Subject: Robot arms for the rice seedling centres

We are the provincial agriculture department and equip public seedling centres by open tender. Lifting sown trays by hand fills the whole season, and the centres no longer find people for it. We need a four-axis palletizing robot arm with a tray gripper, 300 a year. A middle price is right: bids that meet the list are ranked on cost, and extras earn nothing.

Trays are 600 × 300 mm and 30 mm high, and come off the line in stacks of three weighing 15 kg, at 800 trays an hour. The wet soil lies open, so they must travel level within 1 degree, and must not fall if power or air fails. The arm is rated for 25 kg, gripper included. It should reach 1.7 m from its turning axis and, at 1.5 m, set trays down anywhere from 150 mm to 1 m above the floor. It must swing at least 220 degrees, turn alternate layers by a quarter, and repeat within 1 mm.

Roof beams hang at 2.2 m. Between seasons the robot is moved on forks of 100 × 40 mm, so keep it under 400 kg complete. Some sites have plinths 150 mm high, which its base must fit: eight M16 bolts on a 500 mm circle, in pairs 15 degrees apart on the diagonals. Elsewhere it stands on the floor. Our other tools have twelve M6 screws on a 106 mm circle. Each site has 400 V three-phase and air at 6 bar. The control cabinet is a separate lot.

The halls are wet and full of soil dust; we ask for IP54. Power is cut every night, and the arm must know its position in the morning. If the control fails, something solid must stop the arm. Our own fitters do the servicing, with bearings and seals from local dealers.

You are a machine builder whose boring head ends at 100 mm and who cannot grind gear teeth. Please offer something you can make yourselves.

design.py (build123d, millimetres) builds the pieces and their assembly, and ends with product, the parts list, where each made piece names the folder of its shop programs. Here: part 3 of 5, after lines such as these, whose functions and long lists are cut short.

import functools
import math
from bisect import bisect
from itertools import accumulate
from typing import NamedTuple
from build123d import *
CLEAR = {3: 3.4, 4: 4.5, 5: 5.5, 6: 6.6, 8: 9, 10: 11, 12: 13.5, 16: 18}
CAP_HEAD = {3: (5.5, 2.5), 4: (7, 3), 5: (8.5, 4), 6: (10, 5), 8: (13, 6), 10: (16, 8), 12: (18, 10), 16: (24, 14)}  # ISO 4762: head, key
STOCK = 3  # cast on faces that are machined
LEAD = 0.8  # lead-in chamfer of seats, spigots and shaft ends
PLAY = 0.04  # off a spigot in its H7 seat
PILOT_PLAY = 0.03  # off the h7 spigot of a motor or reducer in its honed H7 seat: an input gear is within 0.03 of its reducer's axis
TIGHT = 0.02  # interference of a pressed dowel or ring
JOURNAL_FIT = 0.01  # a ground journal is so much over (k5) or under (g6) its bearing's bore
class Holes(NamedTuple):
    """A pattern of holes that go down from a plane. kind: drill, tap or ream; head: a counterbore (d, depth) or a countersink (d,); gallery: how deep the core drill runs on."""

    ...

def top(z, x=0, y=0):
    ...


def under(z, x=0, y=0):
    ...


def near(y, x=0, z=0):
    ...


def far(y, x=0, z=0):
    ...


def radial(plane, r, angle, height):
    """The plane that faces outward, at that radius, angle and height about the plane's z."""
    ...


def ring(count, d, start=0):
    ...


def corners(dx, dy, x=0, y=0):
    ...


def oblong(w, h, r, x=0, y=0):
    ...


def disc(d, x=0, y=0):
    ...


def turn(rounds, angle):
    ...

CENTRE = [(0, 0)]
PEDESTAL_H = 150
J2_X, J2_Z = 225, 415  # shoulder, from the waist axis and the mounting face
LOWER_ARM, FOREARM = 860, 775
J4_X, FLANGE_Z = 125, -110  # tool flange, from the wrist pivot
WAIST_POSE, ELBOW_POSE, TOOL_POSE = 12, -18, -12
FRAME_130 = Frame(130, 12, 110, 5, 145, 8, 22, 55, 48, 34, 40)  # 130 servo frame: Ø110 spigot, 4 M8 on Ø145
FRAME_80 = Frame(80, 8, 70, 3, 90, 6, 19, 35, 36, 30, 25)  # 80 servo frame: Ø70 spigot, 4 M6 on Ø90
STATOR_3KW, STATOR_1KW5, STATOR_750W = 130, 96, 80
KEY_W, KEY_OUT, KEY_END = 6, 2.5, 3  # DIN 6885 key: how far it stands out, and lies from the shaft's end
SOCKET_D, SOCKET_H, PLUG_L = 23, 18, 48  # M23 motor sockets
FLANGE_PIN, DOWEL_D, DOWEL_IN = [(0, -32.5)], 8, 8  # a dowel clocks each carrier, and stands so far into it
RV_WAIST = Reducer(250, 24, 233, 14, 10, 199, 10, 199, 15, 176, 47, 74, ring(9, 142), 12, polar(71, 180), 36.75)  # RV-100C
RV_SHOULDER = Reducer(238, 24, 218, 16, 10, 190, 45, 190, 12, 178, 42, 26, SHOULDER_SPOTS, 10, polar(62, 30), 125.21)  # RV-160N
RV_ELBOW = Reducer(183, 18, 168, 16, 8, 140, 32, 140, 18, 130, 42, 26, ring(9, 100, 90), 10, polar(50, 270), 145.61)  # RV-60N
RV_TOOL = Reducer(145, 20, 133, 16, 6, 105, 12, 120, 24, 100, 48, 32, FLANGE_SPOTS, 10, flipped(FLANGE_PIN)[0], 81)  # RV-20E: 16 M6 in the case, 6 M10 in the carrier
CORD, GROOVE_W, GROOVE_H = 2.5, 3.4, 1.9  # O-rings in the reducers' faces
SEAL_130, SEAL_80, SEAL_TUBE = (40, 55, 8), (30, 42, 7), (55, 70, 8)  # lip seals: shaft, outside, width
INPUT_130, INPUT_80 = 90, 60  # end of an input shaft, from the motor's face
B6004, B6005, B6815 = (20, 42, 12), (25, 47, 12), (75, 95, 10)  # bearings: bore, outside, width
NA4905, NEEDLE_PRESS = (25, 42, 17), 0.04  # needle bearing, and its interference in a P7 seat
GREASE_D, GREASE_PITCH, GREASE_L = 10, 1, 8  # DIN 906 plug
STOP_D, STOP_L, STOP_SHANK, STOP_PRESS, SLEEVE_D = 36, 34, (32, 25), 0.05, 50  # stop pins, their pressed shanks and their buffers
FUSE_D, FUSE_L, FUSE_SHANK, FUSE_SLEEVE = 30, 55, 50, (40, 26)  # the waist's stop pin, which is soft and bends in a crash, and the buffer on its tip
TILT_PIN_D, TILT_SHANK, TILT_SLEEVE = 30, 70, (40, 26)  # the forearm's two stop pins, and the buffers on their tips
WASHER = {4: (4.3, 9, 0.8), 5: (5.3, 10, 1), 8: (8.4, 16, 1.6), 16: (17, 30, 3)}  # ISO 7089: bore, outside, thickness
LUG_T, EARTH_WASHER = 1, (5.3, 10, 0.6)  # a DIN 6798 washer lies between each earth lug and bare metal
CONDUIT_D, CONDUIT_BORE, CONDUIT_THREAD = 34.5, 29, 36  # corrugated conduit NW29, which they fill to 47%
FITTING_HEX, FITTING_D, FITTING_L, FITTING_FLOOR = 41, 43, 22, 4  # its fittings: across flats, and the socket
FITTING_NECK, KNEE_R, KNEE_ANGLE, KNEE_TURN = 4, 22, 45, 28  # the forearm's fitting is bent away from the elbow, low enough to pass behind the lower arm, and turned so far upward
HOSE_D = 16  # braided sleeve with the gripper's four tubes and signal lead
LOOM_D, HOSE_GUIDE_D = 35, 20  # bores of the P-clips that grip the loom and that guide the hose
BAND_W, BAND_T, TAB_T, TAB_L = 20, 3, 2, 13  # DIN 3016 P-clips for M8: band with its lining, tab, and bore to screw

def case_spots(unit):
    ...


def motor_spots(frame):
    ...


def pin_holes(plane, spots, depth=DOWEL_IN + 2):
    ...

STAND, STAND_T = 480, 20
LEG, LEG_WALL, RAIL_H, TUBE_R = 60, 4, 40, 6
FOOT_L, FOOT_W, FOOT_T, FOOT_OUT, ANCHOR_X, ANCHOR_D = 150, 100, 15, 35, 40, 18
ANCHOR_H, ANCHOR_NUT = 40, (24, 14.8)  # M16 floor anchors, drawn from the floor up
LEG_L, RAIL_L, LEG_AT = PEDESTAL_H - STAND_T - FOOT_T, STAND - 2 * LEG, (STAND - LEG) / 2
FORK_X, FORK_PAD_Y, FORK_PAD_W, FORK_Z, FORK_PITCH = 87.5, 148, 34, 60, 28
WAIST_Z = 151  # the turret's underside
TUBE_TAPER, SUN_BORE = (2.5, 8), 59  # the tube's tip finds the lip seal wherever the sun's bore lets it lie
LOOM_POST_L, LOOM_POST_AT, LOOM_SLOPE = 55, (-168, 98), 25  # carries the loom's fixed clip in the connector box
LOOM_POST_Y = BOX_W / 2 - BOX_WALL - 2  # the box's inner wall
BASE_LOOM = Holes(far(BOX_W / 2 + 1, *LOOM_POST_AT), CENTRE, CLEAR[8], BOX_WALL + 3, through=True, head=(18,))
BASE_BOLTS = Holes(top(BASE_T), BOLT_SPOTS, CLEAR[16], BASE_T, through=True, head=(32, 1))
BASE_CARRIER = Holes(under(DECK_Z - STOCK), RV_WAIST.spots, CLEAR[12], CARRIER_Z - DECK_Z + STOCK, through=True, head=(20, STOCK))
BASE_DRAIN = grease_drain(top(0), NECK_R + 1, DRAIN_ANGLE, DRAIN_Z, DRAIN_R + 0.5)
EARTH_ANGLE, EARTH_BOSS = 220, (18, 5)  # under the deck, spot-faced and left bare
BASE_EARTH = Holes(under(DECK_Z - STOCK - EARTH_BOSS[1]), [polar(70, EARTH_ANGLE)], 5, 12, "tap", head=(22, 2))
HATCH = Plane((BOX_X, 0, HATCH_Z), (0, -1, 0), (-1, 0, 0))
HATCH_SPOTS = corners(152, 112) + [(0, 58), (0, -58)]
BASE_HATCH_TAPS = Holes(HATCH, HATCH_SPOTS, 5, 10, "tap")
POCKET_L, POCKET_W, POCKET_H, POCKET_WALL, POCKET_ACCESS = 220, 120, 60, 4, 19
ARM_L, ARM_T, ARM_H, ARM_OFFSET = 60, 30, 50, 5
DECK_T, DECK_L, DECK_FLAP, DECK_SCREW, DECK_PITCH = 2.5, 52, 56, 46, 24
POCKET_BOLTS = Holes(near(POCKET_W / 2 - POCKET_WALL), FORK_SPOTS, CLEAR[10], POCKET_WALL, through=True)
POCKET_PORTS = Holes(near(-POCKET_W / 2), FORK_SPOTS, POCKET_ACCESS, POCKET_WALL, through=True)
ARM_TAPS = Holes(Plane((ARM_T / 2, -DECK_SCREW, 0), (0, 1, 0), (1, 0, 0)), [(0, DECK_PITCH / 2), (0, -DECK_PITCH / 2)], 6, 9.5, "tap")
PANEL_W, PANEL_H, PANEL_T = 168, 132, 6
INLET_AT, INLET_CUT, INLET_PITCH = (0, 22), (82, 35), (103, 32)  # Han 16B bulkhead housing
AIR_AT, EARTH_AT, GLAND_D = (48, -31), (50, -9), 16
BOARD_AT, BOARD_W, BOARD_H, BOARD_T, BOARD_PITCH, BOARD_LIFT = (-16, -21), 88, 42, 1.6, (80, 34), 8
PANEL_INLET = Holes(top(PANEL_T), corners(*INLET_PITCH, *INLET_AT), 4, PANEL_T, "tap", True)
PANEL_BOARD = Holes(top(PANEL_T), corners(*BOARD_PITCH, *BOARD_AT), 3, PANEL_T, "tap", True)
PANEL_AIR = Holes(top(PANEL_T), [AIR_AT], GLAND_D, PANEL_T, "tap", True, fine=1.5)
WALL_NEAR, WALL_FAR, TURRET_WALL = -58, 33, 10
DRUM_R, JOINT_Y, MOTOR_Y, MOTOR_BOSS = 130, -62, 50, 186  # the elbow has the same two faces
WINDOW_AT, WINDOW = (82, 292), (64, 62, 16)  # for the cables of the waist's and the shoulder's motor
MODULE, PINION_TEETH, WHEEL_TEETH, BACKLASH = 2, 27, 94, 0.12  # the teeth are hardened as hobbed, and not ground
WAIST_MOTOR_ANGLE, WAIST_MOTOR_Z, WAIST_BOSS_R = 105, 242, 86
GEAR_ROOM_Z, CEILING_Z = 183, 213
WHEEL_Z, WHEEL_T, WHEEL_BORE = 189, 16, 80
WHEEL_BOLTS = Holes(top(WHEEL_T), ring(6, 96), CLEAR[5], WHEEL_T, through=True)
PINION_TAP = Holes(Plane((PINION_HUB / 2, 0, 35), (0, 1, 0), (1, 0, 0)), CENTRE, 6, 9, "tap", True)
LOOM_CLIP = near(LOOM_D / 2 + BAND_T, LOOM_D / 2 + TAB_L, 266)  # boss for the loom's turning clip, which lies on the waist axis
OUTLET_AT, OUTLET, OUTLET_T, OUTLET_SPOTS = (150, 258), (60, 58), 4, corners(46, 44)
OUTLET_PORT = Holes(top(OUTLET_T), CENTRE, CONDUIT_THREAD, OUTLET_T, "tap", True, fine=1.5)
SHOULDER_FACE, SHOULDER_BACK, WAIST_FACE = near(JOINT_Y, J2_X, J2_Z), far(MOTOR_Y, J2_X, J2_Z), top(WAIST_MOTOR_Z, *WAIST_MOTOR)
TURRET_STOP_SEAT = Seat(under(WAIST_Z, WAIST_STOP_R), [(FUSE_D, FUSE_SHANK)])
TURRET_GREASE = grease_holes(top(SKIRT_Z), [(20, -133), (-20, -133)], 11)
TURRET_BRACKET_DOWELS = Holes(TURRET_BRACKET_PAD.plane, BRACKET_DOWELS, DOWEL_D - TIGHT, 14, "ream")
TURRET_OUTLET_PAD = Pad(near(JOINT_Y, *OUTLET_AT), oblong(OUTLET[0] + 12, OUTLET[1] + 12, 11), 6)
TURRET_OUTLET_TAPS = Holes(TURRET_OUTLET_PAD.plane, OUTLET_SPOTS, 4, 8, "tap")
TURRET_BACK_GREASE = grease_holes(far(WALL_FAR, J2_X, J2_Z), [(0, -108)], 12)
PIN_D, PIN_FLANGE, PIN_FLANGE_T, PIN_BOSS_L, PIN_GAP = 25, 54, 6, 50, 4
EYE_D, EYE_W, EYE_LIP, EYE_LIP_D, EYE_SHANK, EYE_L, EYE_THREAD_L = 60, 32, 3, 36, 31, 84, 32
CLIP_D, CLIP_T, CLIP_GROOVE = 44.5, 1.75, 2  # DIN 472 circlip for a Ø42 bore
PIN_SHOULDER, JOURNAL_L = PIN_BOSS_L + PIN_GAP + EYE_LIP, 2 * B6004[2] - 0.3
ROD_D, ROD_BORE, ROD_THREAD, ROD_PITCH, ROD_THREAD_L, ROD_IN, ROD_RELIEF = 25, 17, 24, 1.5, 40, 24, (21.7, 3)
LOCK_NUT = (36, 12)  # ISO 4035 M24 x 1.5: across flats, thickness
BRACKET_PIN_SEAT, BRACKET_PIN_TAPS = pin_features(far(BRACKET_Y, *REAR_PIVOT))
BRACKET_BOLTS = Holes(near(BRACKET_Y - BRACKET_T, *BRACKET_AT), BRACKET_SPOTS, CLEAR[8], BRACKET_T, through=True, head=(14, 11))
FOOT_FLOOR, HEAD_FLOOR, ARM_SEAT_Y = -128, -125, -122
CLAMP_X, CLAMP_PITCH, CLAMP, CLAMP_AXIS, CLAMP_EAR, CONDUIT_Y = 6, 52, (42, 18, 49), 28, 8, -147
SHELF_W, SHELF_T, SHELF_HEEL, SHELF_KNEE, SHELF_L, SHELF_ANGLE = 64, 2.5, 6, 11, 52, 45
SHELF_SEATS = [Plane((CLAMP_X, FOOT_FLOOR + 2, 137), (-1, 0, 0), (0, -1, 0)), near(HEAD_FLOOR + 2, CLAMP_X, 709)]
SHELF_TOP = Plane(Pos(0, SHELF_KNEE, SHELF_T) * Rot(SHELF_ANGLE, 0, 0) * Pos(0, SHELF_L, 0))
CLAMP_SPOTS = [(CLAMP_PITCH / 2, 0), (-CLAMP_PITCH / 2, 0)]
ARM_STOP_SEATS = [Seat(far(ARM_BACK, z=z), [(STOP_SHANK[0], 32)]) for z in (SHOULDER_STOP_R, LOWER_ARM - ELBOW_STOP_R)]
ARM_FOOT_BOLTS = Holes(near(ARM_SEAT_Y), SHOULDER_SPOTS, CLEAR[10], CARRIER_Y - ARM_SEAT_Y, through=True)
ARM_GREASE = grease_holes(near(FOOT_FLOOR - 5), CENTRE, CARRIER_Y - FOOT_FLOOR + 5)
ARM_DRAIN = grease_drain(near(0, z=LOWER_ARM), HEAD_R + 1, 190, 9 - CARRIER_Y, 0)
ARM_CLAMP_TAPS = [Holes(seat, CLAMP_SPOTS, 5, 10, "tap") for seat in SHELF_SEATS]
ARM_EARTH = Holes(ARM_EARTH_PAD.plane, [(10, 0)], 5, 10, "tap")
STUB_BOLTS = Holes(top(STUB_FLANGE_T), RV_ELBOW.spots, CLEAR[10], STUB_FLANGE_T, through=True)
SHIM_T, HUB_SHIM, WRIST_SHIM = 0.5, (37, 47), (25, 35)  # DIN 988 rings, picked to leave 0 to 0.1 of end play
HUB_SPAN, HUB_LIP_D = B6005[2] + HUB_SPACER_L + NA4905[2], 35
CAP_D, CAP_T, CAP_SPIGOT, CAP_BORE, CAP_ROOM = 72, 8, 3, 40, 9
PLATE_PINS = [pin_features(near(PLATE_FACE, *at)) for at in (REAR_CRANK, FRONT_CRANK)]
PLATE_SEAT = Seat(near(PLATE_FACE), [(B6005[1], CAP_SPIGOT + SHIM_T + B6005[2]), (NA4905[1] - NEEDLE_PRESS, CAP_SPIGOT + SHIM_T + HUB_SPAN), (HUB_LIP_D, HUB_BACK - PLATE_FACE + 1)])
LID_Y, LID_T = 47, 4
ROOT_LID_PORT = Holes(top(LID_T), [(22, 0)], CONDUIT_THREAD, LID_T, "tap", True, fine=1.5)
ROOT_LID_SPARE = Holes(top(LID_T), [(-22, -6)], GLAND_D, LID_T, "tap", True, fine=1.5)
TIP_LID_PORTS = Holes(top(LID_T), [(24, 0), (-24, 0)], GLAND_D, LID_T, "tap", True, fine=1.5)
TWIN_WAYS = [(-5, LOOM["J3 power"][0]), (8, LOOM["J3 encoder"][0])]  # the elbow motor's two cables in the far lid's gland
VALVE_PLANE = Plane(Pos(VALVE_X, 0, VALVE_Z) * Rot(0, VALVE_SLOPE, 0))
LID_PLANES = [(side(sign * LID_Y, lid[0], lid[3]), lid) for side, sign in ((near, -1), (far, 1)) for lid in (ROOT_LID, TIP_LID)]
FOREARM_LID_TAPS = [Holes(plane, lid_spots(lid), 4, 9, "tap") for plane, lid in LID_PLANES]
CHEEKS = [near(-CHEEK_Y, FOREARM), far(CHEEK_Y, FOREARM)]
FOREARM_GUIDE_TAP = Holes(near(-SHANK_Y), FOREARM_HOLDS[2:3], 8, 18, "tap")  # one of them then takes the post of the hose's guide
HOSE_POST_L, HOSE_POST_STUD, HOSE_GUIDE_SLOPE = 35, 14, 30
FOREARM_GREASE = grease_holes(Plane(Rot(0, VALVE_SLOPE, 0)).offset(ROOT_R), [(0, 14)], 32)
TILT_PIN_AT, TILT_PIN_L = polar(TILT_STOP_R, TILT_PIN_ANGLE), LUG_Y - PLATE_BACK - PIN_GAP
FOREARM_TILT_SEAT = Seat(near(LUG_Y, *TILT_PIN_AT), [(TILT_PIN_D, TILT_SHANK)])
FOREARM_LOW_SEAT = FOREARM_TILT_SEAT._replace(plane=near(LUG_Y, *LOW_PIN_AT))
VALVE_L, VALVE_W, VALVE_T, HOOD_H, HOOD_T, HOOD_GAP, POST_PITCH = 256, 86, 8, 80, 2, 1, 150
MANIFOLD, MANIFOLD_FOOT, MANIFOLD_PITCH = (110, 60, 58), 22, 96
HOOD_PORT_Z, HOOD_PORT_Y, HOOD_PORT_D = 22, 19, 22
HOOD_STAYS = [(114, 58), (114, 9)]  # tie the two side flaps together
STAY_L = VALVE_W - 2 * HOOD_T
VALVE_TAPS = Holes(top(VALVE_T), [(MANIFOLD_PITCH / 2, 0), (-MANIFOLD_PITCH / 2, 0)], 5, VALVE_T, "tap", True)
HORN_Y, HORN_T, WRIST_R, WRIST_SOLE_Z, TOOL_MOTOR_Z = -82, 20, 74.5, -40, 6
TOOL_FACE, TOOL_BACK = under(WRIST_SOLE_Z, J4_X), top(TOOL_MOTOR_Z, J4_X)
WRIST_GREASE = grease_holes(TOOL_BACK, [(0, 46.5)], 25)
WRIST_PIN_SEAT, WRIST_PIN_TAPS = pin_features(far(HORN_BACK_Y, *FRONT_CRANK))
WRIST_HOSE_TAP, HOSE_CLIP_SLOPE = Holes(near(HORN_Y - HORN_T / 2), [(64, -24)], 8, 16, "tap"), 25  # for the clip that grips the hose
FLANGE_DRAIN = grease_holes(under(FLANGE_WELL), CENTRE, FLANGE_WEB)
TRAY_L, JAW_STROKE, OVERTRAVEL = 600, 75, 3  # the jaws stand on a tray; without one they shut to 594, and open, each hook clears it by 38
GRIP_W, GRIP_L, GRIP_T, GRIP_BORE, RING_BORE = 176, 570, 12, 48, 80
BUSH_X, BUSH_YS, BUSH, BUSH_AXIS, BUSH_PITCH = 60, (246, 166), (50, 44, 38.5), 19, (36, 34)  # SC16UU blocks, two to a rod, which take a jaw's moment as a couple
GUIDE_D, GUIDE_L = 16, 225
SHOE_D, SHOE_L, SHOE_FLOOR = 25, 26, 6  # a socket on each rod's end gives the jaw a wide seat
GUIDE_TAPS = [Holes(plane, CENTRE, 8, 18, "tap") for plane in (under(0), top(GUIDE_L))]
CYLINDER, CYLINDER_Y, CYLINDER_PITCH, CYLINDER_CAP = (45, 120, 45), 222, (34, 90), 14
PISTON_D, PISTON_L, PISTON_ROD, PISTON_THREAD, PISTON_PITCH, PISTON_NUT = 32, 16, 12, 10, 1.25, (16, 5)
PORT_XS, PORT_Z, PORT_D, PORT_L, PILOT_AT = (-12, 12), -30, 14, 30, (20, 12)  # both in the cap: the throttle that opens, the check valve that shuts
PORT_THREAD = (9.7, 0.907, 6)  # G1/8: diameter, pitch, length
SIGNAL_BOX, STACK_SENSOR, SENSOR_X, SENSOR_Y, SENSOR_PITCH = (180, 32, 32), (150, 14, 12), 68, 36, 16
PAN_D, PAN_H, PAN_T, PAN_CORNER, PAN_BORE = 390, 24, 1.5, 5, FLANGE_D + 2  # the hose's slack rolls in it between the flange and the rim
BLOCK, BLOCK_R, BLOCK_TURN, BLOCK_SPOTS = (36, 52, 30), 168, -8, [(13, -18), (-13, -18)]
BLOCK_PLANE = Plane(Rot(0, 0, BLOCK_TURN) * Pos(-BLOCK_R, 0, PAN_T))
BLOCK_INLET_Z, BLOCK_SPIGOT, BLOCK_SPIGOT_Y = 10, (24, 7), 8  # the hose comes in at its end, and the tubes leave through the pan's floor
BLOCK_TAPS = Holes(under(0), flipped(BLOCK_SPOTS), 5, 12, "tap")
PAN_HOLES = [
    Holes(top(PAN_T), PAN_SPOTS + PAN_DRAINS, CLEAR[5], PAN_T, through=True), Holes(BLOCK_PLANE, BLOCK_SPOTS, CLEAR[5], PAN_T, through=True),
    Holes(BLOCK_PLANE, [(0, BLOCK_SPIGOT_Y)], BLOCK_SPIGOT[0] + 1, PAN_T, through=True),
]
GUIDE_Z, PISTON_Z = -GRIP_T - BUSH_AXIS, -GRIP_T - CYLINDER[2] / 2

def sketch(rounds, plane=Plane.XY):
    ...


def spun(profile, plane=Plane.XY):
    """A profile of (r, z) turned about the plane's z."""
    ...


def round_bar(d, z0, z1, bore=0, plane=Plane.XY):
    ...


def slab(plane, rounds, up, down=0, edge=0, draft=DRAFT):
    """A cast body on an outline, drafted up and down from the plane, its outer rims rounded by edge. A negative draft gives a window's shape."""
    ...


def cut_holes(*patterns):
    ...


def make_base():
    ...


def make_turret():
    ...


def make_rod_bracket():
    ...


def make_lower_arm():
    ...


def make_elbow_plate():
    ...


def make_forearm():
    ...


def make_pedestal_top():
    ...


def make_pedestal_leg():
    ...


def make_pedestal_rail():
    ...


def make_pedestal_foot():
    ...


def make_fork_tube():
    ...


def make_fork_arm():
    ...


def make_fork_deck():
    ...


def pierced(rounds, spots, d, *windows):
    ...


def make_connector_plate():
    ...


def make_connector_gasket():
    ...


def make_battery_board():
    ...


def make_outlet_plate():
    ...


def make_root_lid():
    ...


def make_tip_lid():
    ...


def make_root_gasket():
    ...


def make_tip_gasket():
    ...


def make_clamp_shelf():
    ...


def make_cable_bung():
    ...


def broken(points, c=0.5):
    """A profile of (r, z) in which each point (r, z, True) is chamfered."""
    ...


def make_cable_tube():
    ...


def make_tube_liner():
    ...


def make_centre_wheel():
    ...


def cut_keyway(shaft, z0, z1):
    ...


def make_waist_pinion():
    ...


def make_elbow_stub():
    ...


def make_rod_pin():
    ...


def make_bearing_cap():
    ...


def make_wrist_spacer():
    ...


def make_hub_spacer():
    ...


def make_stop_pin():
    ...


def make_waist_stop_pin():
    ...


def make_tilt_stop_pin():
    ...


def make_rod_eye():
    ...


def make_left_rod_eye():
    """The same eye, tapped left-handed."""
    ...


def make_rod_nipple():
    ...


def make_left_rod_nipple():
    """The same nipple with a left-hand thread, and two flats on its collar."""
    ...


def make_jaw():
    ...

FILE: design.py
def make_guide_rod():
    with BuildPart() as part:
        add(spun(broken([(0, 0), (GUIDE_D / 2, 0, True), (GUIDE_D / 2, GUIDE_L, True), (0, GUIDE_L)], LEAD)))
        cut_holes(*GUIDE_TAPS)
    return part.part


def make_rod_shoe():
    r, bore, hole = SHOE_D / 2, (GUIDE_D + PLAY) / 2, CLEAR[8] / 2
    with BuildPart() as part:
        add(spun(broken([(hole, 0), (r, 0), (r, SHOE_L, True), (bore, SHOE_L, True), (bore, SHOE_FLOOR), (hole, SHOE_FLOOR)])))
    return part.part


def make_hose_pan():
    r, t = PAN_D / 2, PAN_T
    with BuildPart() as part:
        add(spun([(PAN_BORE / 2, 0), (r, 0, PAN_CORNER + t), (r, PAN_H), (r - t, PAN_H), (r - t, t, PAN_CORNER), (PAN_BORE / 2, t)]))
        cut_holes(*PAN_HOLES)
    return part.part


# ================================================================ bought parts
def hexagon(across, plane=Plane.XY):
    return plane * Face(Wire.make_polygon(ring(6, across / math.cos(math.pi / 6))))


def block(size, z=0, x=0, y=0):
    return Solid.make_box(*size, top(z, x - size[0] / 2, y - size[1] / 2))


def screw(d, length, head, key, depth):
    tip = min(0.12 * d, 0.6)
    with BuildPart() as part:
        add(spun([(0, -length), (d / 2 - tip, -length), (d / 2, tip - length), *head, (0, head[-1][1])]))
        extrude(hexagon(key, top(head[-1][1])), -depth, mode=Mode.SUBTRACT)
    return part.part


@functools.cache
def cap_screw(d, length):
    head, key = CAP_HEAD[d]
    return screw(d, length, [(d / 2, 0), (head / 2, 0), (head / 2, 0.9 * d), (head / 2 - 0.09 * d, d)], key, 0.55 * d)


@functools.cache
def button_screw(d, length):
    return screw(d, length, [(d / 2, 0), (0.87 * d, 0), (0.87 * d, 0.1 * d), (0.7 * d, 0.35 * d), (0.42 * d, 0.55 * d)], 0.6 * d, 0.33 * d)


@functools.cache
def sunk_screw(d, length):
    return screw(d, length, [(d / 2, -0.62 * d), (1.12 * d, 0)], 0.625 * d, 0.44 * d)


@functools.cache
def set_screw(d, length):
    return screw(d, length, [(d / 2, 0)], d / 2, 0.4 * length)


@functools.cache
def washer(bore, d, t):
    with BuildPart() as part:
        add(round_bar(d, 0, t, bore))
    return part.part


@functools.cache
def nut(d, across, t):
    with BuildPart() as part:
        extrude(hexagon(across), t)
        add(spun([(d / 2, 0), (across / 2, 0), (0.6 * across, 0.075 * across), (0.6 * across, t - 0.075 * across), (across / 2, t), (d / 2, t)]), mode=Mode.INTERSECT)
    return part.part


def dowel(length):
    with BuildPart() as part:
        add(spun(broken([(0, 0), (DOWEL_D / 2, 0, True), (DOWEL_D / 2, length, True), (0, length)], 0.8)))
    return part.part


def spacer(d, across, length, stud):
    """A hexagon spacer with a stud below and a thread above."""
    with BuildPart() as part:
        extrude(hexagon(across), length)
        add(round_bar(d, -stud, 0))
        add(round_bar(d, length - 2 * d, length), mode=Mode.SUBTRACT)
    return part.part


def stay_taps(d, length):
    return [Holes(plane.offset(length / 2), CENTRE, d, 2 * d, "tap") for plane in (top(0), under(0))]


def stay(d, across, length):
    """A hexagon spacer with a thread in each end."""
    with BuildPart() as part:
        extrude(hexagon(across), length / 2, both=True)
        cut_holes(*stay_taps(d, length))
    return part.part


def floor_anchor():
    with BuildPart() as part:
        add(spun(broken([(0, 0), (8, 0), (8, ANCHOR_H, True), (0, ANCHOR_H)], 1.5)))
    return part.part


def port_cap():
    r = POCKET_ACCESS / 2
    with BuildPart() as part:
        add(spun([(0, 0), (r - 1, 0), (r - 1, -POCKET_WALL), (r + 0.04, -POCKET_WALL), (r + 0.04, 0), (r + 0.5, 0), (r + 0.5, 1, 0.8), (0, 1)]))
    return part.part


def bearing_rings(size):
    bore, d, width = size
    return washer(bore, bore + 7, width), washer(bore + 7.1, d, width)


def o_ring(bore):
    with BuildPart() as part:
        Torus((bore + CORD) / 2, CORD / 2)
    return part.part


def lip_seal(size):
    shaft, r, width = size[0] / 2, size[1] / 2 + 0.1, size[2]
    with BuildPart() as part:
        add(spun([(r, 0), (r, width), (shaft + 1, width), (shaft - 0.1, 2.5), (shaft + 1, 1), (shaft + 2.5, 1), (shaft + 2.5, width - 2), (r - 2, width - 2), (r - 2, 0)]))
    return part.part


def circlip():
    with BuildPart() as part:
        add(round_bar(CLIP_D, 0, CLIP_T, CLIP_D - 8))
        add(block((CLIP_D / 2, 12, CLIP_T), x=CLIP_D / 2), mode=Mode.SUBTRACT)
    return part.part


def stop_sleeve():
    with BuildPart() as part:
        add(round_bar(SLEEVE_D, 0, STOP_L, STOP_D - 1))
    return part.part


def case_ring(unit):
    return unit.spigot + 6


def carrier_ring(unit):
    """Round the bore, so that grease reaches no screw hole."""
    return unit.bore + 6


def groove(bore, z):
    return round_bar(bore + CORD + GROOVE_W, z - GROOVE_H, z + GROOVE_H, bore + CORD - GROOVE_W)


def carrier_outline(unit, gap):
    """The carrier's two flanges, which run in the main bearings, and the waist between them where the cycloid discs work."""
    front, waist, rear = (unit.carrier - PILOT_PLAY) / 2 + gap, unit.spigot / 2 - 15 + gap, unit.spigot / 2 - 7 + gap
    return [(front, -unit.flange + gap), (waist, -unit.flange + gap), (waist, -gap), (rear, -gap), (rear, unit.spigot_h)]


def carrier_taps(unit):
    return Holes(under(-unit.length), unit.spots, unit.tap, 2 * unit.tap + (unit.tap < 10) * 4, "tap")


def carrier_pin(unit):
    return pin_holes(under(-unit.length), [unit.pin])._replace(d=DOWEL_D - TIGHT)


def reducer_case(unit):
    inside, spigot, nose = carrier_outline(unit, 0.05), (unit.spigot - PILOT_PLAY) / 2, -unit.flange - unit.nose_h
    outside = [(inside[0][0], nose), (unit.nose / 2, nose, True), (unit.nose / 2, -unit.flange), (unit.d / 2, -unit.flange, True), (unit.d / 2, 0, True), (spigot, 0), (spigot, unit.spigot_h, True)]
    with BuildPart() as part:
        add(spun(broken(outside + inside[::-1], LEAD)))
        add(groove(case_ring(unit), 0), mode=Mode.SUBTRACT)
        cut_holes(Holes(top(0), case_spots(unit), CLEAR[unit.screw], unit.flange, through=True))
    return part.part


def reducer_carrier(unit):
    outside = carrier_outline(unit, 0)
    with BuildPart() as part:
        add(spun(broken([(unit.bore / 2, -unit.length), (outside[0][0], -unit.length, True), *outside, (unit.bore / 2, unit.spigot_h)], LEAD)))
        add(groove(carrier_ring(unit), -unit.length), mode=Mode.SUBTRACT)
        cut_holes(carrier_taps(unit), carrier_pin(unit))
    return part.part


SUN_TAPS = Holes(top(WHEEL_Z), WHEEL_BOLTS.spots, 5, 13, "tap", True)


def waist_sun():
    """The hollow input gear of the waist's reducer, with a flange for the centre wheel."""
    bore, gear, pilot, journal = SUN_BORE / 2, RV_WAIST.bore / 2 - 0.05, (WHEEL_BORE - PLAY) / 2, (B6815[0] + JOURNAL_FIT) / 2
    end, flange = CEILING_Z + B6815[2], WHEEL_Z - SUN_TAPS.depth
    with BuildPart() as part:
        add(spun(broken([(bore, 130), (gear, 130), (gear, flange), (54, flange), (54, WHEEL_Z), (pilot, WHEEL_Z), (pilot, CEILING_Z, True), (journal, CEILING_Z), (journal, end, True), (bore, end)])))
        cut_holes(SUN_TAPS)
    return part.part


def reducer_input(frame, seal, length, pinion):
    """A reducer's input gear: z = 0 is the motor's face."""
    start, shank, floor = -frame.spigot_h - 1.5, seal[0] / 2, -frame.shaft_l
    with BuildPart() as part:
        add(spun(broken([(frame.shaft / 2, start, True), (shank, start), (shank, floor - 3, True), (pinion / 2, floor - 3), (pinion / 2, -length, True), (CLEAR[6] / 2, -length), (CLEAR[6] / 2, floor), (frame.shaft / 2, floor)], LEAD)))
        cut_keyway(frame.shaft, floor, start)
    return part.part


def key_shape(frame):
    with BuildPart() as part:
        with BuildSketch(Plane.YZ.offset(frame.shaft / 2 + KEY_OUT)):
            with Locations((0, KEY_END + frame.key_l / 2 - frame.shaft_l)):
                SlotOverall(frame.key_l, KEY_W, rotation=90)
        extrude(amount=-KEY_W)
    return part.part


def motor_outline(frame):
    """The housing's section, its corners cut back for the four screws."""
    half, cut = frame.side / 2 - 1, (frame.pcd / 2 - frame.screw - 2) * math.sqrt(2)
    return [c for k in range(4) for c in turn([(half - 4, cut - half - 2, 4), (cut - half - 2, half - 4, 4)], 90 * k)]


def socket_planes(frame, stator):
    """Power and encoder sockets, both on the motor's +x side."""
    power, signal = stator + frame.brake_l / 2, stator + frame.brake_l + frame.encoder_l / 2
    return [Plane((x, 0, z), (0, 1, 0), (1, 0, 0)) for x, z in ((frame.side / 2 - 1, power), (frame.side / 2 - 8, signal))]


def motor_stator(frame, stator):
    spigot = (frame.spigot - PILOT_PLAY) / 2
    with BuildPart() as part:
        extrude(sketch(oblong(frame.side, frame.side, frame.side / 13)), frame.flange)
        extrude(sketch(motor_outline(frame)), stator)
        add(spun(broken([(0, -frame.spigot_h), (spigot, -frame.spigot_h, True), (spigot, 0), (0, 0)])))
        add(round_bar(frame.shaft + 3.1, -frame.spigot_h, stator), mode=Mode.SUBTRACT)
        add(round_bar(0.5 * frame.side + 1, 18, stator - 10), mode=Mode.SUBTRACT)
        cut_holes(Holes(top(frame.flange), motor_spots(frame), CLEAR[frame.screw], frame.flange, through=True))
    return part.part


def motor_brake(frame, stator):
    with BuildPart() as part:
        extrude(sketch(motor_outline(frame), top(stator)), frame.brake_l)
        add(round_bar(frame.shaft + 3.1, stator, stator + frame.brake_l), mode=Mode.SUBTRACT)
        add(round_bar(0.66 * frame.side + 2, stator + 9.8, stator + 16.2), mode=Mode.SUBTRACT)
        add(round_bar(SOCKET_D, 0, SOCKET_H, plane=socket_planes(frame, stator)[0]))
    return part.part


def motor_encoder(frame, stator):
    z0, r = stator + frame.brake_l, 0.37 * frame.side
    plane = socket_planes(frame, stator)[1]
    with BuildPart() as part:
        add(spun([(r - 4, z0), (r, z0), (r, z0 + frame.encoder_l, 5), (0, z0 + frame.encoder_l), (0, z0 + 14), (r - 4, z0 + 14)]))
        add(round_bar(SOCKET_D + 3, r - 3 - plane.origin.X, 0, plane=plane))
        add(round_bar(SOCKET_D, 0, SOCKET_H, plane=plane))
    return part.part


def motor_rotor(frame, stator):
    """Shaft, magnet core, brake disc and code disc."""
    back = stator + frame.brake_l
    with BuildPart() as part:
        add(spun(broken([(0, -frame.shaft_l), (frame.shaft / 2, -frame.shaft_l, True), (frame.shaft / 2, 0), (0, 0)])))
        add(round_bar(frame.shaft + 3, -frame.spigot_h, back + 6))
        add(round_bar(0.5 * frame.side, 18.05, stator - 10.05))
        add(round_bar(0.66 * frame.side, stator + 10, stator + 16))
        add(round_bar(0.45 * frame.side, back + 6, back + 8))
        add(key_shape(frame), mode=Mode.SUBTRACT)
        cut_holes(shaft_tap(frame))
    return part.part


def shaft_tap(frame):
    return Holes(under(-frame.shaft_l), CENTRE, 6, 18, "tap")


def motor_plug():
    with BuildPart() as part:
        add(spun([(SOCKET_D / 2, -10), (13.5, -10), (13.5, 10), (12, 12), (12, PLUG_L - 14), (10, PLUG_L - 10), (7, PLUG_L - 10), (7, 8), (0, 8), (0, 0), (SOCKET_D / 2, 0)]))
    return part.part


def gland(thread, across, height, *ways):
    """ways: (x, diameter) of each hole in its seal."""
    with BuildPart() as part:
        extrude(hexagon(across), 4)
        add(spun([(0, -8), (thread / 2, -8), (thread / 2, 7), (0.55 * across, 7), (0.55 * across, height - 5), (0.4 * across, height), (0, height)]))
        for x, d in ways:
            add(round_bar(d, -8, height, plane=top(0, x)), mode=Mode.SUBTRACT)
    return part.part


def along_knee(angle):
    """A place on the middle line of a conduit fitting, so many degrees round its bend."""
    return Pos(KNEE_R, 0, FITTING_NECK) * Rot(0, angle, 0) * Pos(-KNEE_R, 0, 0)


def conduit_fitting(angle=0):
    """Thread, hexagon and the socket for the conduit, straight or with a bend toward +x between them."""
    bore, r, floor = CONDUIT_BORE / 2, FITTING_D / 2, FITTING_FLOOR
    socket = [(bore, 0), (r - 3, 0), (r, 3), (r, FITTING_L, 2), (CONDUIT_D / 2, FITTING_L), (CONDUIT_D / 2, floor), (bore, floor)]
    with BuildPart() as part:
        extrude(hexagon(FITTING_HEX) - sketch(disc(CONDUIT_BORE)), FITTING_NECK)
        add(round_bar(CONDUIT_THREAD, -8, 0, CONDUIT_BORE))
        if angle:
            revolve(top(FITTING_NECK) * pierced(disc(FITTING_D - 6), CENTRE, CONDUIT_BORE), Axis((KNEE_R, 0, FITTING_NECK), (0, 1, 0)), angle)
        add(spun(socket, Plane(along_knee(angle))))
    return part.part

def conduit_clamp():
    with BuildPart() as part:
        add(block((SHELF_W, CLAMP[1], CLAMP_EAR)))
        add(block(CLAMP))
        fillet(part.edges().filter_by(Axis.Y).group_by(Axis.Z)[-1], 16)
        add(round_bar(CONDUIT_D, -10, 10, plane=near(0, z=CLAMP_AXIS)), mode=Mode.SUBTRACT)
        cut_holes(Holes(top(CLAMP_EAR), CLAMP_SPOTS, CLEAR[5], CLAMP_EAR, through=True))
    return part.part


def clip_eye(d):
    """The middle of a P-clip's loop, from its screw hole; the cable runs along y."""
    return Pos(-d / 2 - TAB_L, 0, d / 2 + BAND_T)


def p_clip(d):
    x, _, z = clip_eye(d).position
    with BuildPart() as part:
        extrude(pierced([(0, 0, BAND_W / 2 - 1), (x + 1, BAND_W / 2 - 2, 1), (x + 1, 2 - BAND_W / 2, 1)], CENTRE, WASHER[8][0]), TAB_T)
        add(round_bar(d + 2 * BAND_T - 0.2, -BAND_W / 2, BAND_W / 2, d, near(0, x, z)))
    return part.part


def earth_lug():
    with BuildPart() as part:
        extrude(pierced([(0, 0, 5), (0, -8, 3)], CENTRE, 5.3), LUG_T)
        add(round_bar(5.6, 7, 14, 3.6, far(0, z=2.8).offset(-21)))
    return part.part


def inlet_housing():
    with BuildPart() as part:
        extrude(pierced(oblong(INLET_PITCH[0] + 11, 44, 4), corners(*INLET_PITCH), CLEAR[4]), 4)
        extrude(sketch(oblong(93, 43, 5)), 26)
        extrude(sketch(oblong(INLET_CUT[0] - 2, INLET_CUT[1] - 2, 2)), -20)
    return part.part


def inlet_hood():
    with BuildPart() as part:
        add(slab(top(26), oblong(93, 43, 6), 46, edge=4, draft=4))
        add(spun([(0, 70), (17, 70), (17, 76), (20, 76), (20, 96), (18, 98), (18, 80), (0, 80)]))
    return part.part


def grommet():
    r, bore = HOOD_PORT_D / 2, HOSE_D / 2
    with BuildPart() as part:
        add(spun([(bore, -HOOD_T - 2), (r + 1, -HOOD_T - 2), (r + 1, -HOOD_T), (r, -HOOD_T), (r, 0), (r + 3, 0), (r + 3, 3, 1), (bore, 3)]))
    return part.part


def exhaust_silencer():
    r = HOOD_PORT_D / 2
    with BuildPart() as part:
        add(spun([(0, -10), (r, -10), (r, 0), (17, 0), (17, 26, 3), (0, 26)]))
    return part.part


def valve_manifold():
    length, width, height = MANIFOLD
    with BuildPart() as part:
        add(block((length, width, MANIFOLD_FOOT)))
        for side in (1, -1):
            add(block((length - 32, width / 2 - 4, height), y=side * width / 4))
        cut_holes(Holes(top(MANIFOLD_FOOT), VALVE_TAPS.spots, CLEAR[5], MANIFOLD_FOOT, through=True))
    return part.part


def side_taps(spots):
    return Holes(top(0), spots, 5, 10, "tap")


def bush_block():
    with BuildPart() as part:
        add(block(BUSH, -BUSH[2]))
        chamfer(part.edges().filter_by(Axis.Y).group_by(Axis.Z)[0], 9)
        add(round_bar(GUIDE_D + 0.04, -BUSH[1], BUSH[1], plane=near(0, z=-BUSH_AXIS)), mode=Mode.SUBTRACT)
        cut_holes(side_taps(corners(*BUSH_PITCH)))
    return part.part


PISTON_AXIS = near(0, z=-CYLINDER[2] / 2)
PORT_PLANES = [far(CYLINDER[1] / 2, x, PORT_Z) for x in PORT_XS]
CHECK_TAP = Holes(PORT_PLANES[1], CENTRE, PORT_THREAD[0], PORT_THREAD[2] + 1, "tap", fine=PORT_THREAD[1])


def port_fitting(plane=Plane.XY):
    """A push-in fitting along the plane's z, with a branch toward its y for the pilot line."""
    with BuildPart(mode=Mode.PRIVATE) as part:
        extrude(hexagon(PORT_D, plane), 8)
        add(round_bar(PORT_D - 1, 8, PORT_L, plane=plane))
        add(round_bar(8, 0, PILOT_AT[1], plane=radial(plane, 0, 90, PILOT_AT[0])))
    return part.part


def check_valve():
    with BuildPart() as part:
        add(port_fitting())
        add(round_bar(PORT_THREAD[0], -PORT_THREAD[2], 0))
    return part.part


def cylinder_barrel():
    half = CYLINDER[1] / 2
    with BuildPart() as part:
        add(block(CYLINDER, -CYLINDER[2]))
        chamfer(part.edges().filter_by(Axis.Y).group_by(Axis.Z)[0], 5)
        add(port_fitting(PORT_PLANES[0]))
        add(round_bar(PISTON_D, CYLINDER_CAP - half, CYLINDER_CAP + PISTON_L + JAW_STROKE - half, plane=PISTON_AXIS), mode=Mode.SUBTRACT)
        add(round_bar(PISTON_ROD + 0.06, 0, half, plane=PISTON_AXIS), mode=Mode.SUBTRACT)
        cut_holes(side_taps(corners(*CYLINDER_PITCH)), CHECK_TAP)
    return part.part


def cylinder_piston():
    back, jaw = CYLINDER_CAP + OVERTRAVEL - CYLINDER[1] / 2, TRAY_L / 2 - CYLINDER_Y
    with BuildPart() as part:
        add(round_bar(PISTON_D - 0.06, back, back + PISTON_L, plane=PISTON_AXIS))
        add(round_bar(PISTON_ROD, back + PISTON_L, jaw - 8, plane=PISTON_AXIS))
        add(round_bar(PISTON_THREAD, jaw - 8, jaw + 16, plane=PISTON_AXIS))
    return part.part


SENSOR_TAPS = side_taps([(SENSOR_PITCH / 2, 0), (-SENSOR_PITCH / 2, 0)])


def outrigger(size):
    """A bar-shaped electrical unit that is screwed under the gripper's frame by one end."""
    with BuildPart() as part:
        add(block(size, -size[2], size[0] / 2 - SENSOR_PITCH))
        fillet(part.edges().filter_by(Axis.X), 2)
        cut_holes(SENSOR_TAPS._replace(through=size[2] < 20, depth=12))
    return part.part


def feed_block():
    with BuildPart() as part:
        add(block(BLOCK))
        add(round_bar(BLOCK_SPIGOT[0], -BLOCK_SPIGOT[1], 0, plane=top(0, 0, BLOCK_SPIGOT_Y)))
        add(round_bar(HOSE_D, 0, BLOCK[1], plane=near(0, z=BLOCK_INLET_Z)), mode=Mode.SUBTRACT)
        cut_holes(BLOCK_TAPS)
    return part.part


# ================================================================ assembly
if __name__ == "__main__":
    FLIP = Rot(180, 0, 0)
    at_floor = Rot(0, 0, -WAIST_POSE)
    at_base = at_floor * Pos(0, 0, PEDESTAL_H)
    at_turret = Pos(0, 0, PEDESTAL_H)
    at_bung = at_turret * near(WALL_FAR + 1, *WINDOW_AT).location
    at_shoulder = at_turret * Pos(J2_X, 0, J2_Z)
    at_elbow = at_shoulder * Pos(0, 0, LOWER_ARM)
    at_forearm = at_elbow * Rot(0, -ELBOW_POSE, 0)
    at_wrist = Pos((at_forearm * Pos(FOREARM, 0, 0)).position)
    at_tool = at_wrist * Pos(J4_X, 0, FLANGE_Z)
    at_flange = at_tool * Rot(0, 0, TOOL_POSE)
    at_panel = at_base * HATCH.offset(WASHER[5][2]).location
    at_inlet = at_panel * Pos(*INLET_AT, PANEL_T)
    at_outlet = at_turret * TURRET_OUTLET_PAD.plane.location
    at_board = at_panel * Pos(*BOARD_AT, -BOARD_LIFT) * FLIP
    at_valves = at_forearm * VALVE_PLANE.location
    at_hood = at_valves * Pos(0, 0, VALVE_T + HOOD_GAP)
    quarters, halves = [Rot(0, 0, 90 * k) for k in range(4)], [Rot(0, 0, 0), Rot(0, 0, 180)]
    at_forks = [at_base * half * Pos(0, -FORK_PAD_Y, FORK_Z) for half in halves]
    at_arms = [fork * roll * Pos(FORK_X + ARM_OFFSET, 0, 0) for fork in at_forks for roll in (Rot(0, 0, 0), Rot(0, 180, 0))]
    at_tubes = [fork * Pos(0, -ARM_L - POCKET_W / 2, 0) for fork in at_forks]
    at_lids = [at_forearm * plane.offset(WASHER[4][2]).location for plane, _ in LID_PLANES]
    at_shelves = [at_shoulder * seat.location for seat in SHELF_SEATS]
    at_clamps = [shelf * SHELF_TOP.location for shelf in at_shelves]
    at_stub = at_elbow * near(ARM_SEAT_Y).location
    at_caps = [at_elbow * PLATE_SEAT.plane.location, *(at_forearm * cheek.location for cheek in CHEEKS)]
    at_jaws = [at_flange * half * Pos(0, -TRAY_L / 2, 0) for half in halves]
    at_guides = [jaw * far(0, side * BUSH_X, GUIDE_Z).location for jaw in at_jaws for side in (1, -1)]
    at_cylinders = [at_flange * half * Pos(0, -CYLINDER_Y, -GRIP_T) for half in halves]
    at_fuse, at_stops = at_turret * TURRET_STOP_SEAT.plane.location, [at_shoulder * seat.plane.location for seat in ARM_STOP_SEATS]
    at_tilt_stops = [at_forearm * seat.plane.location for seat in (FOREARM_TILT_SEAT, FOREARM_LOW_SEAT)]
    at_earths = [at_panel * Pos(*EARTH_AT) * FLIP, at_base * BASE_EARTH.places(-BASE_EARTH.head[1])[0] * Rot(0, 0, EARTH_ANGLE + 90), at_shoulder * ARM_EARTH.places()[0] * Rot(0, 0, -90)]
    at_stays = [at_hood * near(0, *spot).location for spot in HOOD_STAYS]
    at_feet = [at_floor * half * Pos(LEG_AT + FOOT_OUT, side * LEG_AT, 0) for half in halves for side in (1, -1)]
    at_anchors = [place * Pos(ANCHOR_X, 0, FOOT_T) for place in at_feet]
    at_loom_post = at_base * near(LOOM_POST_Y, *LOOM_POST_AT).location
    at_loom_clips = [at_loom_post * Pos(0, 0, LOOM_POST_L) * Rot(0, 0, 90 - LOOM_SLOPE), at_turret * LOOM_CLIP.location]
    at_hose_post = at_forearm * FOREARM_GUIDE_TAP.places()[0]
    at_hose_guide = at_hose_post * Pos(0, 0, HOSE_POST_L) * Rot(0, 0, 90 - HOSE_GUIDE_SLOPE)
    at_hose_clip = at_wrist * WRIST_HOSE_TAP.places()[0] * Rot(0, 0, 90 - HOSE_CLIP_SLOPE)

    # the four joints: each reducer's case, its carrier, and the motor with its sockets turned to the cables' side
    UNITS = (RV_WAIST, RV_SHOULDER, RV_ELBOW, RV_TOOL)
    cases = [at_turret * Pos(0, 0, WAIST_Z), at_shoulder * far(JOINT_Y).location, at_forearm * far(JOINT_Y).location, at_wrist * Pos(J4_X, 0, WRIST_SOLE_Z)]
    carriers = [at_base * Pos(0, 0, WAIST_Z), cases[1], at_elbow * far(JOINT_Y).location, cases[3] * Rot(0, 0, TOOL_POSE)]
    motors = [at_turret * WAIST_FACE.location, at_turret * SHOULDER_BACK.location * Rot(0, 0, 90), at_forearm * far(MOTOR_Y).location, at_wrist * TOOL_BACK.location * Rot(0, 0, 90)]
    SERVOS = ((FRAME_130, STATOR_3KW), (FRAME_130, STATOR_3KW), (FRAME_130, STATOR_1KW5), (FRAME_80, STATOR_750W))
    plugs = [motor * plane.offset(SOCKET_H).location for motor, servo in zip(motors, SERVOS) for plane in socket_planes(*servo)]
    at_sun = at_turret * Rot(0, 0, WAIST_MOTOR_ANGLE + 180 / WHEEL_TEETH)
    at_waist_rotor = motors[0] * Rot(0, 0, WAIST_MOTOR_ANGLE + 180)
    at_pinion = at_waist_rotor * Pos(0, 0, -FRAME_130.shaft_l)
    case_screws = [[case * Pos(x, y, -unit.flange) * FLIP for x, y in case_spots(unit)] for case, unit in zip(cases, UNITS)]
    motor_screws = [[motor * Pos(x, y, frame.flange) for x, y in motor_spots(frame)] for motor, (frame, _) in zip(motors, SERVOS)]
    SEATED = GROOVE_H - CORD / 2

    # the four rod pivots: bracket, rear and front of the elbow plate, horn
    pins = [at_turret * BRACKET_PIN_SEAT.plane.location, *(at_elbow * seat.plane.location for seat, _ in PLATE_PINS), at_wrist * WRIST_PIN_SEAT.plane.location]
    eyes = [pin * Pos(0, 0, -PIN_BOSS_L - PIN_GAP - EYE_W / 2) * Rot(0, 0, angle) for pin, angle in zip(pins, (-90, -90, ELBOW_POSE, 180 - ELBOW_POSE))]
    right_ends, left_ends = eyes[::2], eyes[1::2]
    along_rod = Rot(0, 90, 0)
    rod_bearings = [pin * Pos(0, 0, -PIN_SHOULDER - k * B6004[2]) for pin in pins for k in (1, 2)]
    pin_ends = [pin * Pos(0, 0, -PIN_SHOULDER - 2 * B6004[2]) * FLIP for pin in pins]
    pivot_bearings = [at_caps[k] * Pos(0, 0, -CAP_SPIGOT - depth) for k, depth in ((0, SHIM_T + B6005[2]), (1, B6005[2]), (2, B6005[2]))]
    stub_end = at_caps[0] * Pos(0, 0, -CAP_SPIGOT - SHIM_T)
    hub_bearing = stub_end * Pos(0, 0, -HUB_SPAN)
    grease = [at_turret * p for holes in (TURRET_GREASE, TURRET_BACK_GREASE) for p in holes.places(-1)] + [at_shoulder * ARM_GREASE.places(-1)[0]]
    grease += [at_forearm * p for p in FOREARM_GREASE.places(-1)] + [at_wrist * p for p in WRIST_GREASE.places(-1)]
    grease += [at * drain.places(-2)[0] for at, drain in ((at_base, BASE_DRAIN), (at_shoulder, ARM_DRAIN))] + [at_flange * FLANGE_DRAIN.places()[0]]
    carrier_dowels = [carrier * carrier_pin(unit).places(-DOWEL_IN)[0] for carrier, unit in zip(carriers, UNITS)]
    hood_ports = [at_hood * Plane.YZ.offset(VALVE_L / 2).location * Pos(side * HOOD_PORT_Y, HOOD_PORT_Z, 0) for side in (1, -1)]
    at_silencer = at_hood * Pos(-VALVE_L / 2, 0, HOOD_PORT_Z) * Rot(0, -90, 0)
    conduit_glands = [at_outlet * OUTLET_PORT.places()[0], at_lids[0] * ROOT_LID_PORT.places()[0] * Rot(0, 0, KNEE_TURN)]
    at_knee = conduit_glands[1] * along_knee(KNEE_ANGLE)
    small_glands = [at_panel * PANEL_AIR.places()[0], *(at_lids[k] * p for k in (1, 3) for p in TIP_LID_PORTS.places())]
    at_signal_box, at_stack_sensor = (at_flange * half * Pos(SENSOR_X, SENSOR_Y, -GRIP_T) for half in halves[::-1])
    at_block = at_flange * BLOCK_PLANE.location

    leg, rail, foot = make_pedestal_leg(), make_pedestal_rail(), make_pedestal_foot()
    fork_tube, fork_arm, fork_deck = make_fork_tube(), make_fork_arm(), make_fork_deck()
    root_lid, tip_lid, root_gasket, tip_gasket = make_root_lid(), make_tip_lid(), make_root_gasket(), make_tip_gasket()
    pin, eye, nipple, cap = make_rod_pin(), make_rod_eye(), make_rod_nipple(), make_bearing_cap()
    left_eye, left_nipple, left_nut = make_left_rod_eye(), make_left_rod_nipple(), nut(ROD_THREAD, *LOCK_NUT)
    wrist_spacer, jaw, guide, stop_pin, tilt_pin = make_wrist_spacer(), make_jaw(), make_guide_rod(), make_stop_pin(), make_tilt_stop_pin()
    big, middle, small = ([build(*servo) for build in (motor_stator, motor_brake, motor_encoder, motor_rotor)] for servo in SERVOS[1:])
    rod_rings, pivot_rings, needle_rings, sun_rings = bearing_rings(B6004), bearing_rings(B6005), bearing_rings(NA4905), bearing_rings(B6815)
    plug, sleeve, clamp, clip, bush, eyelet = motor_plug(), stop_sleeve(), conduit_clamp(), circlip(), bush_block(), grommet()
    barrel, piston, small_gland = cylinder_barrel(), cylinder_piston(), gland(GLAND_D, 19, 25, (0, 10))
    shelf, shoe, loom_clip, hood_stay, anchor, blank = make_clamp_shelf(), make_rod_shoe(), p_clip(LOOM_D), stay(5, 8, STAY_L), floor_anchor(), port_cap()
    lock_nut, piston_nut, big_key, big_seal, long_dowel = nut(ROD_THREAD, *LOCK_NUT), nut(PISTON_THREAD, *PISTON_NUT), key_shape(FRAME_130), lip_seal(SEAL_130), dowel(24)
    board_spacer, hood_post = spacer(3, 5.5, BOARD_LIFT, 4), spacer(5, 8, HOOD_H + HOOD_GAP - HOOD_T, 7)
    short_dowel, lug, check, spare_gland = dowel(2 * DOWEL_IN), earth_lug(), check_valve(), gland(GLAND_D, 19, 25)

    assembly = Compound(children=[
        # pedestal
        *[place * foot for place in at_feet],  # Pedestal foot
        *[place * Pos(0, 0, -FOOT_T) * anchor for place in at_anchors],  # Floor anchor
        *[place * washer(*WASHER[16]) for place in at_anchors],  # Anchor washer
        *[place * Pos(0, 0, WASHER[16][2]) * nut(16, *ANCHOR_NUT) for place in at_anchors],  # Anchor nut
        *[at_floor * Pos(x, y, FOOT_T) * leg for x, y in ((LEG_AT, LEG_AT), (LEG_AT, -LEG_AT), (-LEG_AT, -LEG_AT), (-LEG_AT, LEG_AT))],  # Pedestal leg
        *[at_base * quarter * Pos(0, -LEG_AT, -STAND_T - RAIL_H / 2) * rail for quarter in quarters],  # Pedestal rail
        at_base * Pos(0, 0, -STAND_T) * make_pedestal_top(),  # Pedestal top-1
        # base
        at_base * make_base(),  # Base-1
        *[at_base * place * washer(*WASHER[16]) for place in BASE_BOLTS.places(-1)],  # Base washer
        *[at_base * place * cap_screw(16, 45) for place in BASE_BOLTS.places(2)],  # Base bolt
        at_base * make_cable_tube(),  # Cable tube-1
        at_base * make_tube_liner(),  # Tube liner-1
        at_loom_post * Pos(0, 0, LOOM_POST_L / 2) * stay(8, 17, LOOM_POST_L),  # Loom post-1
        at_base * BASE_LOOM.places()[0] * sunk_screw(8, 25),  # Post screw-1
        *[place * loom_clip for place in at_loom_clips],  # Loom clip
        *[place * Pos(0, 0, TAB_T) * button_screw(8, 16) for place in (*at_loom_clips, at_hose_guide, at_hose_clip)],  # Clip screw
        *[place * fork_arm for place in at_arms],  # Fork arm
        *[place * fork_tube for place in at_tubes],  # Fork tube
        *[place * fork_deck for place in at_forks],  # Fork deck
        *[tube * place * button_screw(10, 80) for tube in at_tubes for place in POCKET_BOLTS.places()],  # Fork bolt
        *[tube * place * blank for tube in at_tubes for place in POCKET_PORTS.places()],  # Port cap
        *[arm * place * button_screw(6, 10) for arm in at_arms for place in ARM_TAPS.places(DECK_T)],  # Deck screw
        at_base * HATCH.location * make_connector_gasket(),  # Connector gasket-1
        *[at_base * place * washer(*WASHER[5]) for place in BASE_HATCH_TAPS.places()],  # Panel washer
        at_panel * make_connector_plate(),  # Connector plate-1
        *[at_panel * Pos(x, y, PANEL_T) * cap_screw(5, 12) for x, y in HATCH_SPOTS],  # Panel screw
        at_inlet * inlet_housing(),  # Inlet housing-1
        at_inlet * inlet_hood(),  # Inlet hood-1
        *[at_panel * place * cap_screw(4, 10) for place in PANEL_INLET.places(4)],  # Inlet screw
        *[place * washer(*EARTH_WASHER) for place in at_earths],  # Earth washer
        *[place * Pos(0, 0, EARTH_WASHER[2]) * lug for place in at_earths],  # Earth lug
        *[place * Pos(0, 0, EARTH_WASHER[2] + LUG_T) * washer(*WASHER[5]) for place in at_earths],  # Lug washer
        *[place * Pos(0, 0, EARTH_WASHER[2] + LUG_T + WASHER[5][2]) * cap_screw(5, 8) for place in at_earths],  # Earth screw
        *[at_panel * place * FLIP * board_spacer for place in PANEL_BOARD.places(-PANEL_T)],  # Board spacer
        at_board * make_battery_board(),  # Battery board-1
        *[at_board * Pos(x, y, BOARD_T) * cap_screw(3, 6) for x, y in corners(*BOARD_PITCH)],  # Board screw
        # waist
        at_turret * make_turret(),  # Turret-1
        at_bung * make_cable_bung(),  # Cable bung-1
        at_outlet * make_outlet_plate(),  # Outlet plate-1
        *[at_turret * place * button_screw(4, 10) for place in TURRET_OUTLET_TAPS.places(OUTLET_T)],  # Outlet screw
        cases[0] * reducer_case(RV_WAIST),  # Waist case-1
        carriers[0] * reducer_carrier(RV_WAIST),  # Waist carrier-1
        at_sun * waist_sun(),  # Waist sun-1
        cases[0] * Pos(0, 0, -SEATED) * o_ring(case_ring(RV_WAIST)),  # Waist case ring-1
        carriers[0] * Pos(0, 0, SEATED - RV_WAIST.length) * o_ring(carrier_ring(RV_WAIST)),  # Waist carrier ring-1
        *[place * cap_screw(10, 40) for place in case_screws[0]],  # Waist case screw
        *[at_base * place * cap_screw(12, 35) for place in BASE_CARRIER.places(-STOCK)],  # Waist carrier screw
        at_sun * Pos(0, 0, WHEEL_Z) * make_centre_wheel(),  # Centre wheel-1
        *[at_sun * Pos(0, 0, WHEEL_Z) * place * cap_screw(5, 25) for place in WHEEL_BOLTS.places()],  # Wheel screw
        at_turret * Pos(0, 0, CEILING_Z) * sun_rings[0],  # Sun bearing inner-1
        at_turret * Pos(0, 0, CEILING_Z) * sun_rings[1],  # Sun bearing outer-1
        at_turret * Pos(0, 0, CEILING_Z + B6815[2] + 2) * lip_seal(SEAL_TUBE),  # Tube seal-1
        at_pinion * make_waist_pinion(),  # Waist pinion-1
        at_pinion * PINION_TAP.places(-0.5)[0] * set_screw(6, 6),  # Pinion screw-1
        # servo motors
        *[motor * big[0] for motor in motors[:2]],  # Large stator
        *[motor * big[1] for motor in motors[:2]],  # Large brake
        *[motor * big[2] for motor in motors[:2]],  # Large encoder
        *[place * big[3] for place in (at_waist_rotor, motors[1])],  # Large rotor
        motors[2] * middle[0],  # Elbow stator-1
        motors[2] * middle[1],  # Elbow brake-1
        motors[2] * middle[2],  # Elbow encoder-1
        motors[2] * middle[3],  # Elbow rotor-1
        motors[3] * small[0],  # Tool stator-1
        motors[3] * small[1],  # Tool brake-1
        motors[3] * small[2],  # Tool encoder-1
        motors[3] * small[3],  # Tool rotor-1
        *[place * big_key for place in (at_waist_rotor, *motors[1:3])],  # Motor key
        motors[3] * key_shape(FRAME_80),  # Tool key-1
        *[place * cap_screw(8, 25) for group in motor_screws[:3] for place in group],  # Motor screw
        *[place * cap_screw(6, 20) for place in motor_screws[3]],  # Tool motor screw
        *[place * plug for place in plugs],  # Motor plug
        *[motor * Pos(0, 0, -INPUT_130) * FLIP * cap_screw(6, 50) for motor in motors[1:3]],  # Input screw
        motors[3] * Pos(0, 0, -INPUT_80) * FLIP * cap_screw(6, 40),  # Tool input screw-1
        *[motor * Pos(0, 0, -FRAME_130.spigot_h - 3 - SEAL_130[2]) * big_seal for motor in motors[1:3]],  # Input seal
        motors[3] * Pos(0, 0, -FRAME_80.spigot_h - 3 - SEAL_80[2]) * lip_seal(SEAL_80),  # Tool seal-1
        *[place * set_screw(GREASE_D, GREASE_L) for place in grease],  # Grease plug
        *[place * short_dowel for place in carrier_dowels[:3]],  # Carrier dowel

        at_fuse * make_waist_stop_pin(),  # Waist stop pin-1
        at_fuse * Pos(0, 0, FUSE_L - FUSE_SLEEVE[1]) * washer(FUSE_D - 1, *FUSE_SLEEVE),  # Waist stop sleeve-1
        *[place * stop_pin for place in at_stops],  # Stop pin
        *[place * sleeve for place in at_stops],  # Stop sleeve
        # shoulder
        cases[1] * reducer_case(RV_SHOULDER),  # Shoulder case-1
        carriers[1] * reducer_carrier(RV_SHOULDER),  # Shoulder carrier-1
        motors[1] * reducer_input(FRAME_130, SEAL_130, INPUT_130, 24),  # Shoulder input-1
        cases[1] * Pos(0, 0, -SEATED) * o_ring(case_ring(RV_SHOULDER)),  # Shoulder case ring-1
        carriers[1] * Pos(0, 0, SEATED - RV_SHOULDER.length) * o_ring(carrier_ring(RV_SHOULDER)),  # Shoulder carrier ring-1
        *[place * cap_screw(10, 40) for place in case_screws[1]],  # Shoulder case screw
        at_shoulder * make_lower_arm(),  # Lower arm-1
        *[at_shoulder * place * cap_screw(10, 35) for place in ARM_FOOT_BOLTS.places()],  # Shoulder carrier screw
        *[place * shelf for place in at_shelves],  # Clamp shelf
        *[at_shoulder * place * cap_screw(5, 10) for taps in ARM_CLAMP_TAPS for place in taps.places(SHELF_T)],  # Shelf screw
        *[place * clamp for place in at_clamps],  # Conduit clamp
        *[place * Pos(x, y, CLAMP_EAR) * cap_screw(5, 20) for place in at_clamps for x, y in CLAMP_SPOTS],  # Clamp screw
        *[place * Pos(x, y, -SHELF_T) * FLIP * nut(5, 8, 4.7) for place in at_clamps for x, y in CLAMP_SPOTS],  # Clamp nut
        # elbow
        cases[2] * reducer_case(RV_ELBOW),  # Elbow case-1
        carriers[2] * reducer_carrier(RV_ELBOW),  # Elbow carrier-1
        motors[2] * reducer_input(FRAME_130, SEAL_130, INPUT_130, 24),  # Elbow input-1
        cases[2] * Pos(0, 0, -SEATED) * o_ring(case_ring(RV_ELBOW)),  # Elbow case ring-1
        carriers[2] * Pos(0, 0, SEATED - RV_ELBOW.length) * o_ring(carrier_ring(RV_ELBOW)),  # Elbow carrier ring-1
        *[place * cap_screw(8, 35) for place in case_screws[2]],  # Elbow case screw
        at_stub * make_elbow_stub(),  # Elbow stub-1
        *[at_stub * place * cap_screw(10, 45) for place in STUB_BOLTS.places()],  # Elbow carrier screw
        at_forearm * make_forearm(),  # Forearm-1
        *[place * tilt_pin for place in at_tilt_stops],  # Tilt stop pin
        *[place * Pos(0, 0, TILT_PIN_L - TILT_SLEEVE[1]) * washer(TILT_PIN_D - 1, *TILT_SLEEVE) for place in at_tilt_stops],  # Tilt stop sleeve
        *[at_lids[k] * Pos(0, 0, -WASHER[4][2]) * root_gasket for k in (0, 2)],  # Root gasket
        *[at_lids[k] * Pos(0, 0, -WASHER[4][2]) * tip_gasket for k in (1, 3)],  # Tip gasket
        *[at_forearm * place * washer(*WASHER[4]) for taps in FOREARM_LID_TAPS for place in taps.places()],  # Lid washer
        *[at_lids[k] * root_lid for k in (0, 2)],  # Root lid
        *[at_lids[k] * tip_lid for k in (1, 3)],  # Tip lid
        *[at_forearm * place * button_screw(4, 12) for taps in FOREARM_LID_TAPS for place in taps.places(WASHER[4][2] + LID_T)],  # Lid screw
        conduit_glands[0] * conduit_fitting(),  # Conduit gland-1
        conduit_glands[1] * conduit_fitting(KNEE_ANGLE),  # Conduit bend-1
        at_lids[2] * ROOT_LID_PORT.places()[0] * gland(CONDUIT_THREAD, FITTING_HEX, 30, *TWIN_WAYS),  # Twin gland-1
        *[place * small_gland for place in small_glands],  # Cable gland
        *[at_lids[k] * ROOT_LID_SPARE.places()[0] * spare_gland for k in (0, 2)],  # Spare gland
        # levelling linkage
        at_turret * make_rod_bracket(),  # Rod bracket-1
        *[at_turret * place * cap_screw(8, 40) for place in BRACKET_BOLTS.places(-BRACKET_BOLTS.head[1])],  # Bracket screw
        *[at_turret * place * long_dowel for place in TURRET_BRACKET_DOWELS.places(-12)],  # Dowel
        at_elbow * make_elbow_plate(),  # Elbow plate-1
        *[place * pivot_rings[0] for place in pivot_bearings],  # Pivot bearing inner
        *[place * pivot_rings[1] for place in pivot_bearings],  # Pivot bearing outer
        hub_bearing * needle_rings[0],  # Needle bearing inner-1
        hub_bearing * needle_rings[1],  # Needle bearing outer-1
        hub_bearing * Pos(0, 0, NA4905[2]) * make_hub_spacer(),  # Hub spacer-1
        stub_end * washer(*HUB_SHIM, SHIM_T),  # Hub shim-1
        stub_end * washer(10.5, 30, 2.5),  # Stub washer-1
        stub_end * Pos(0, 0, 2.5) * button_screw(10, 20),  # Stub screw-1
        *[place * cap for place in at_caps],  # Bearing cap
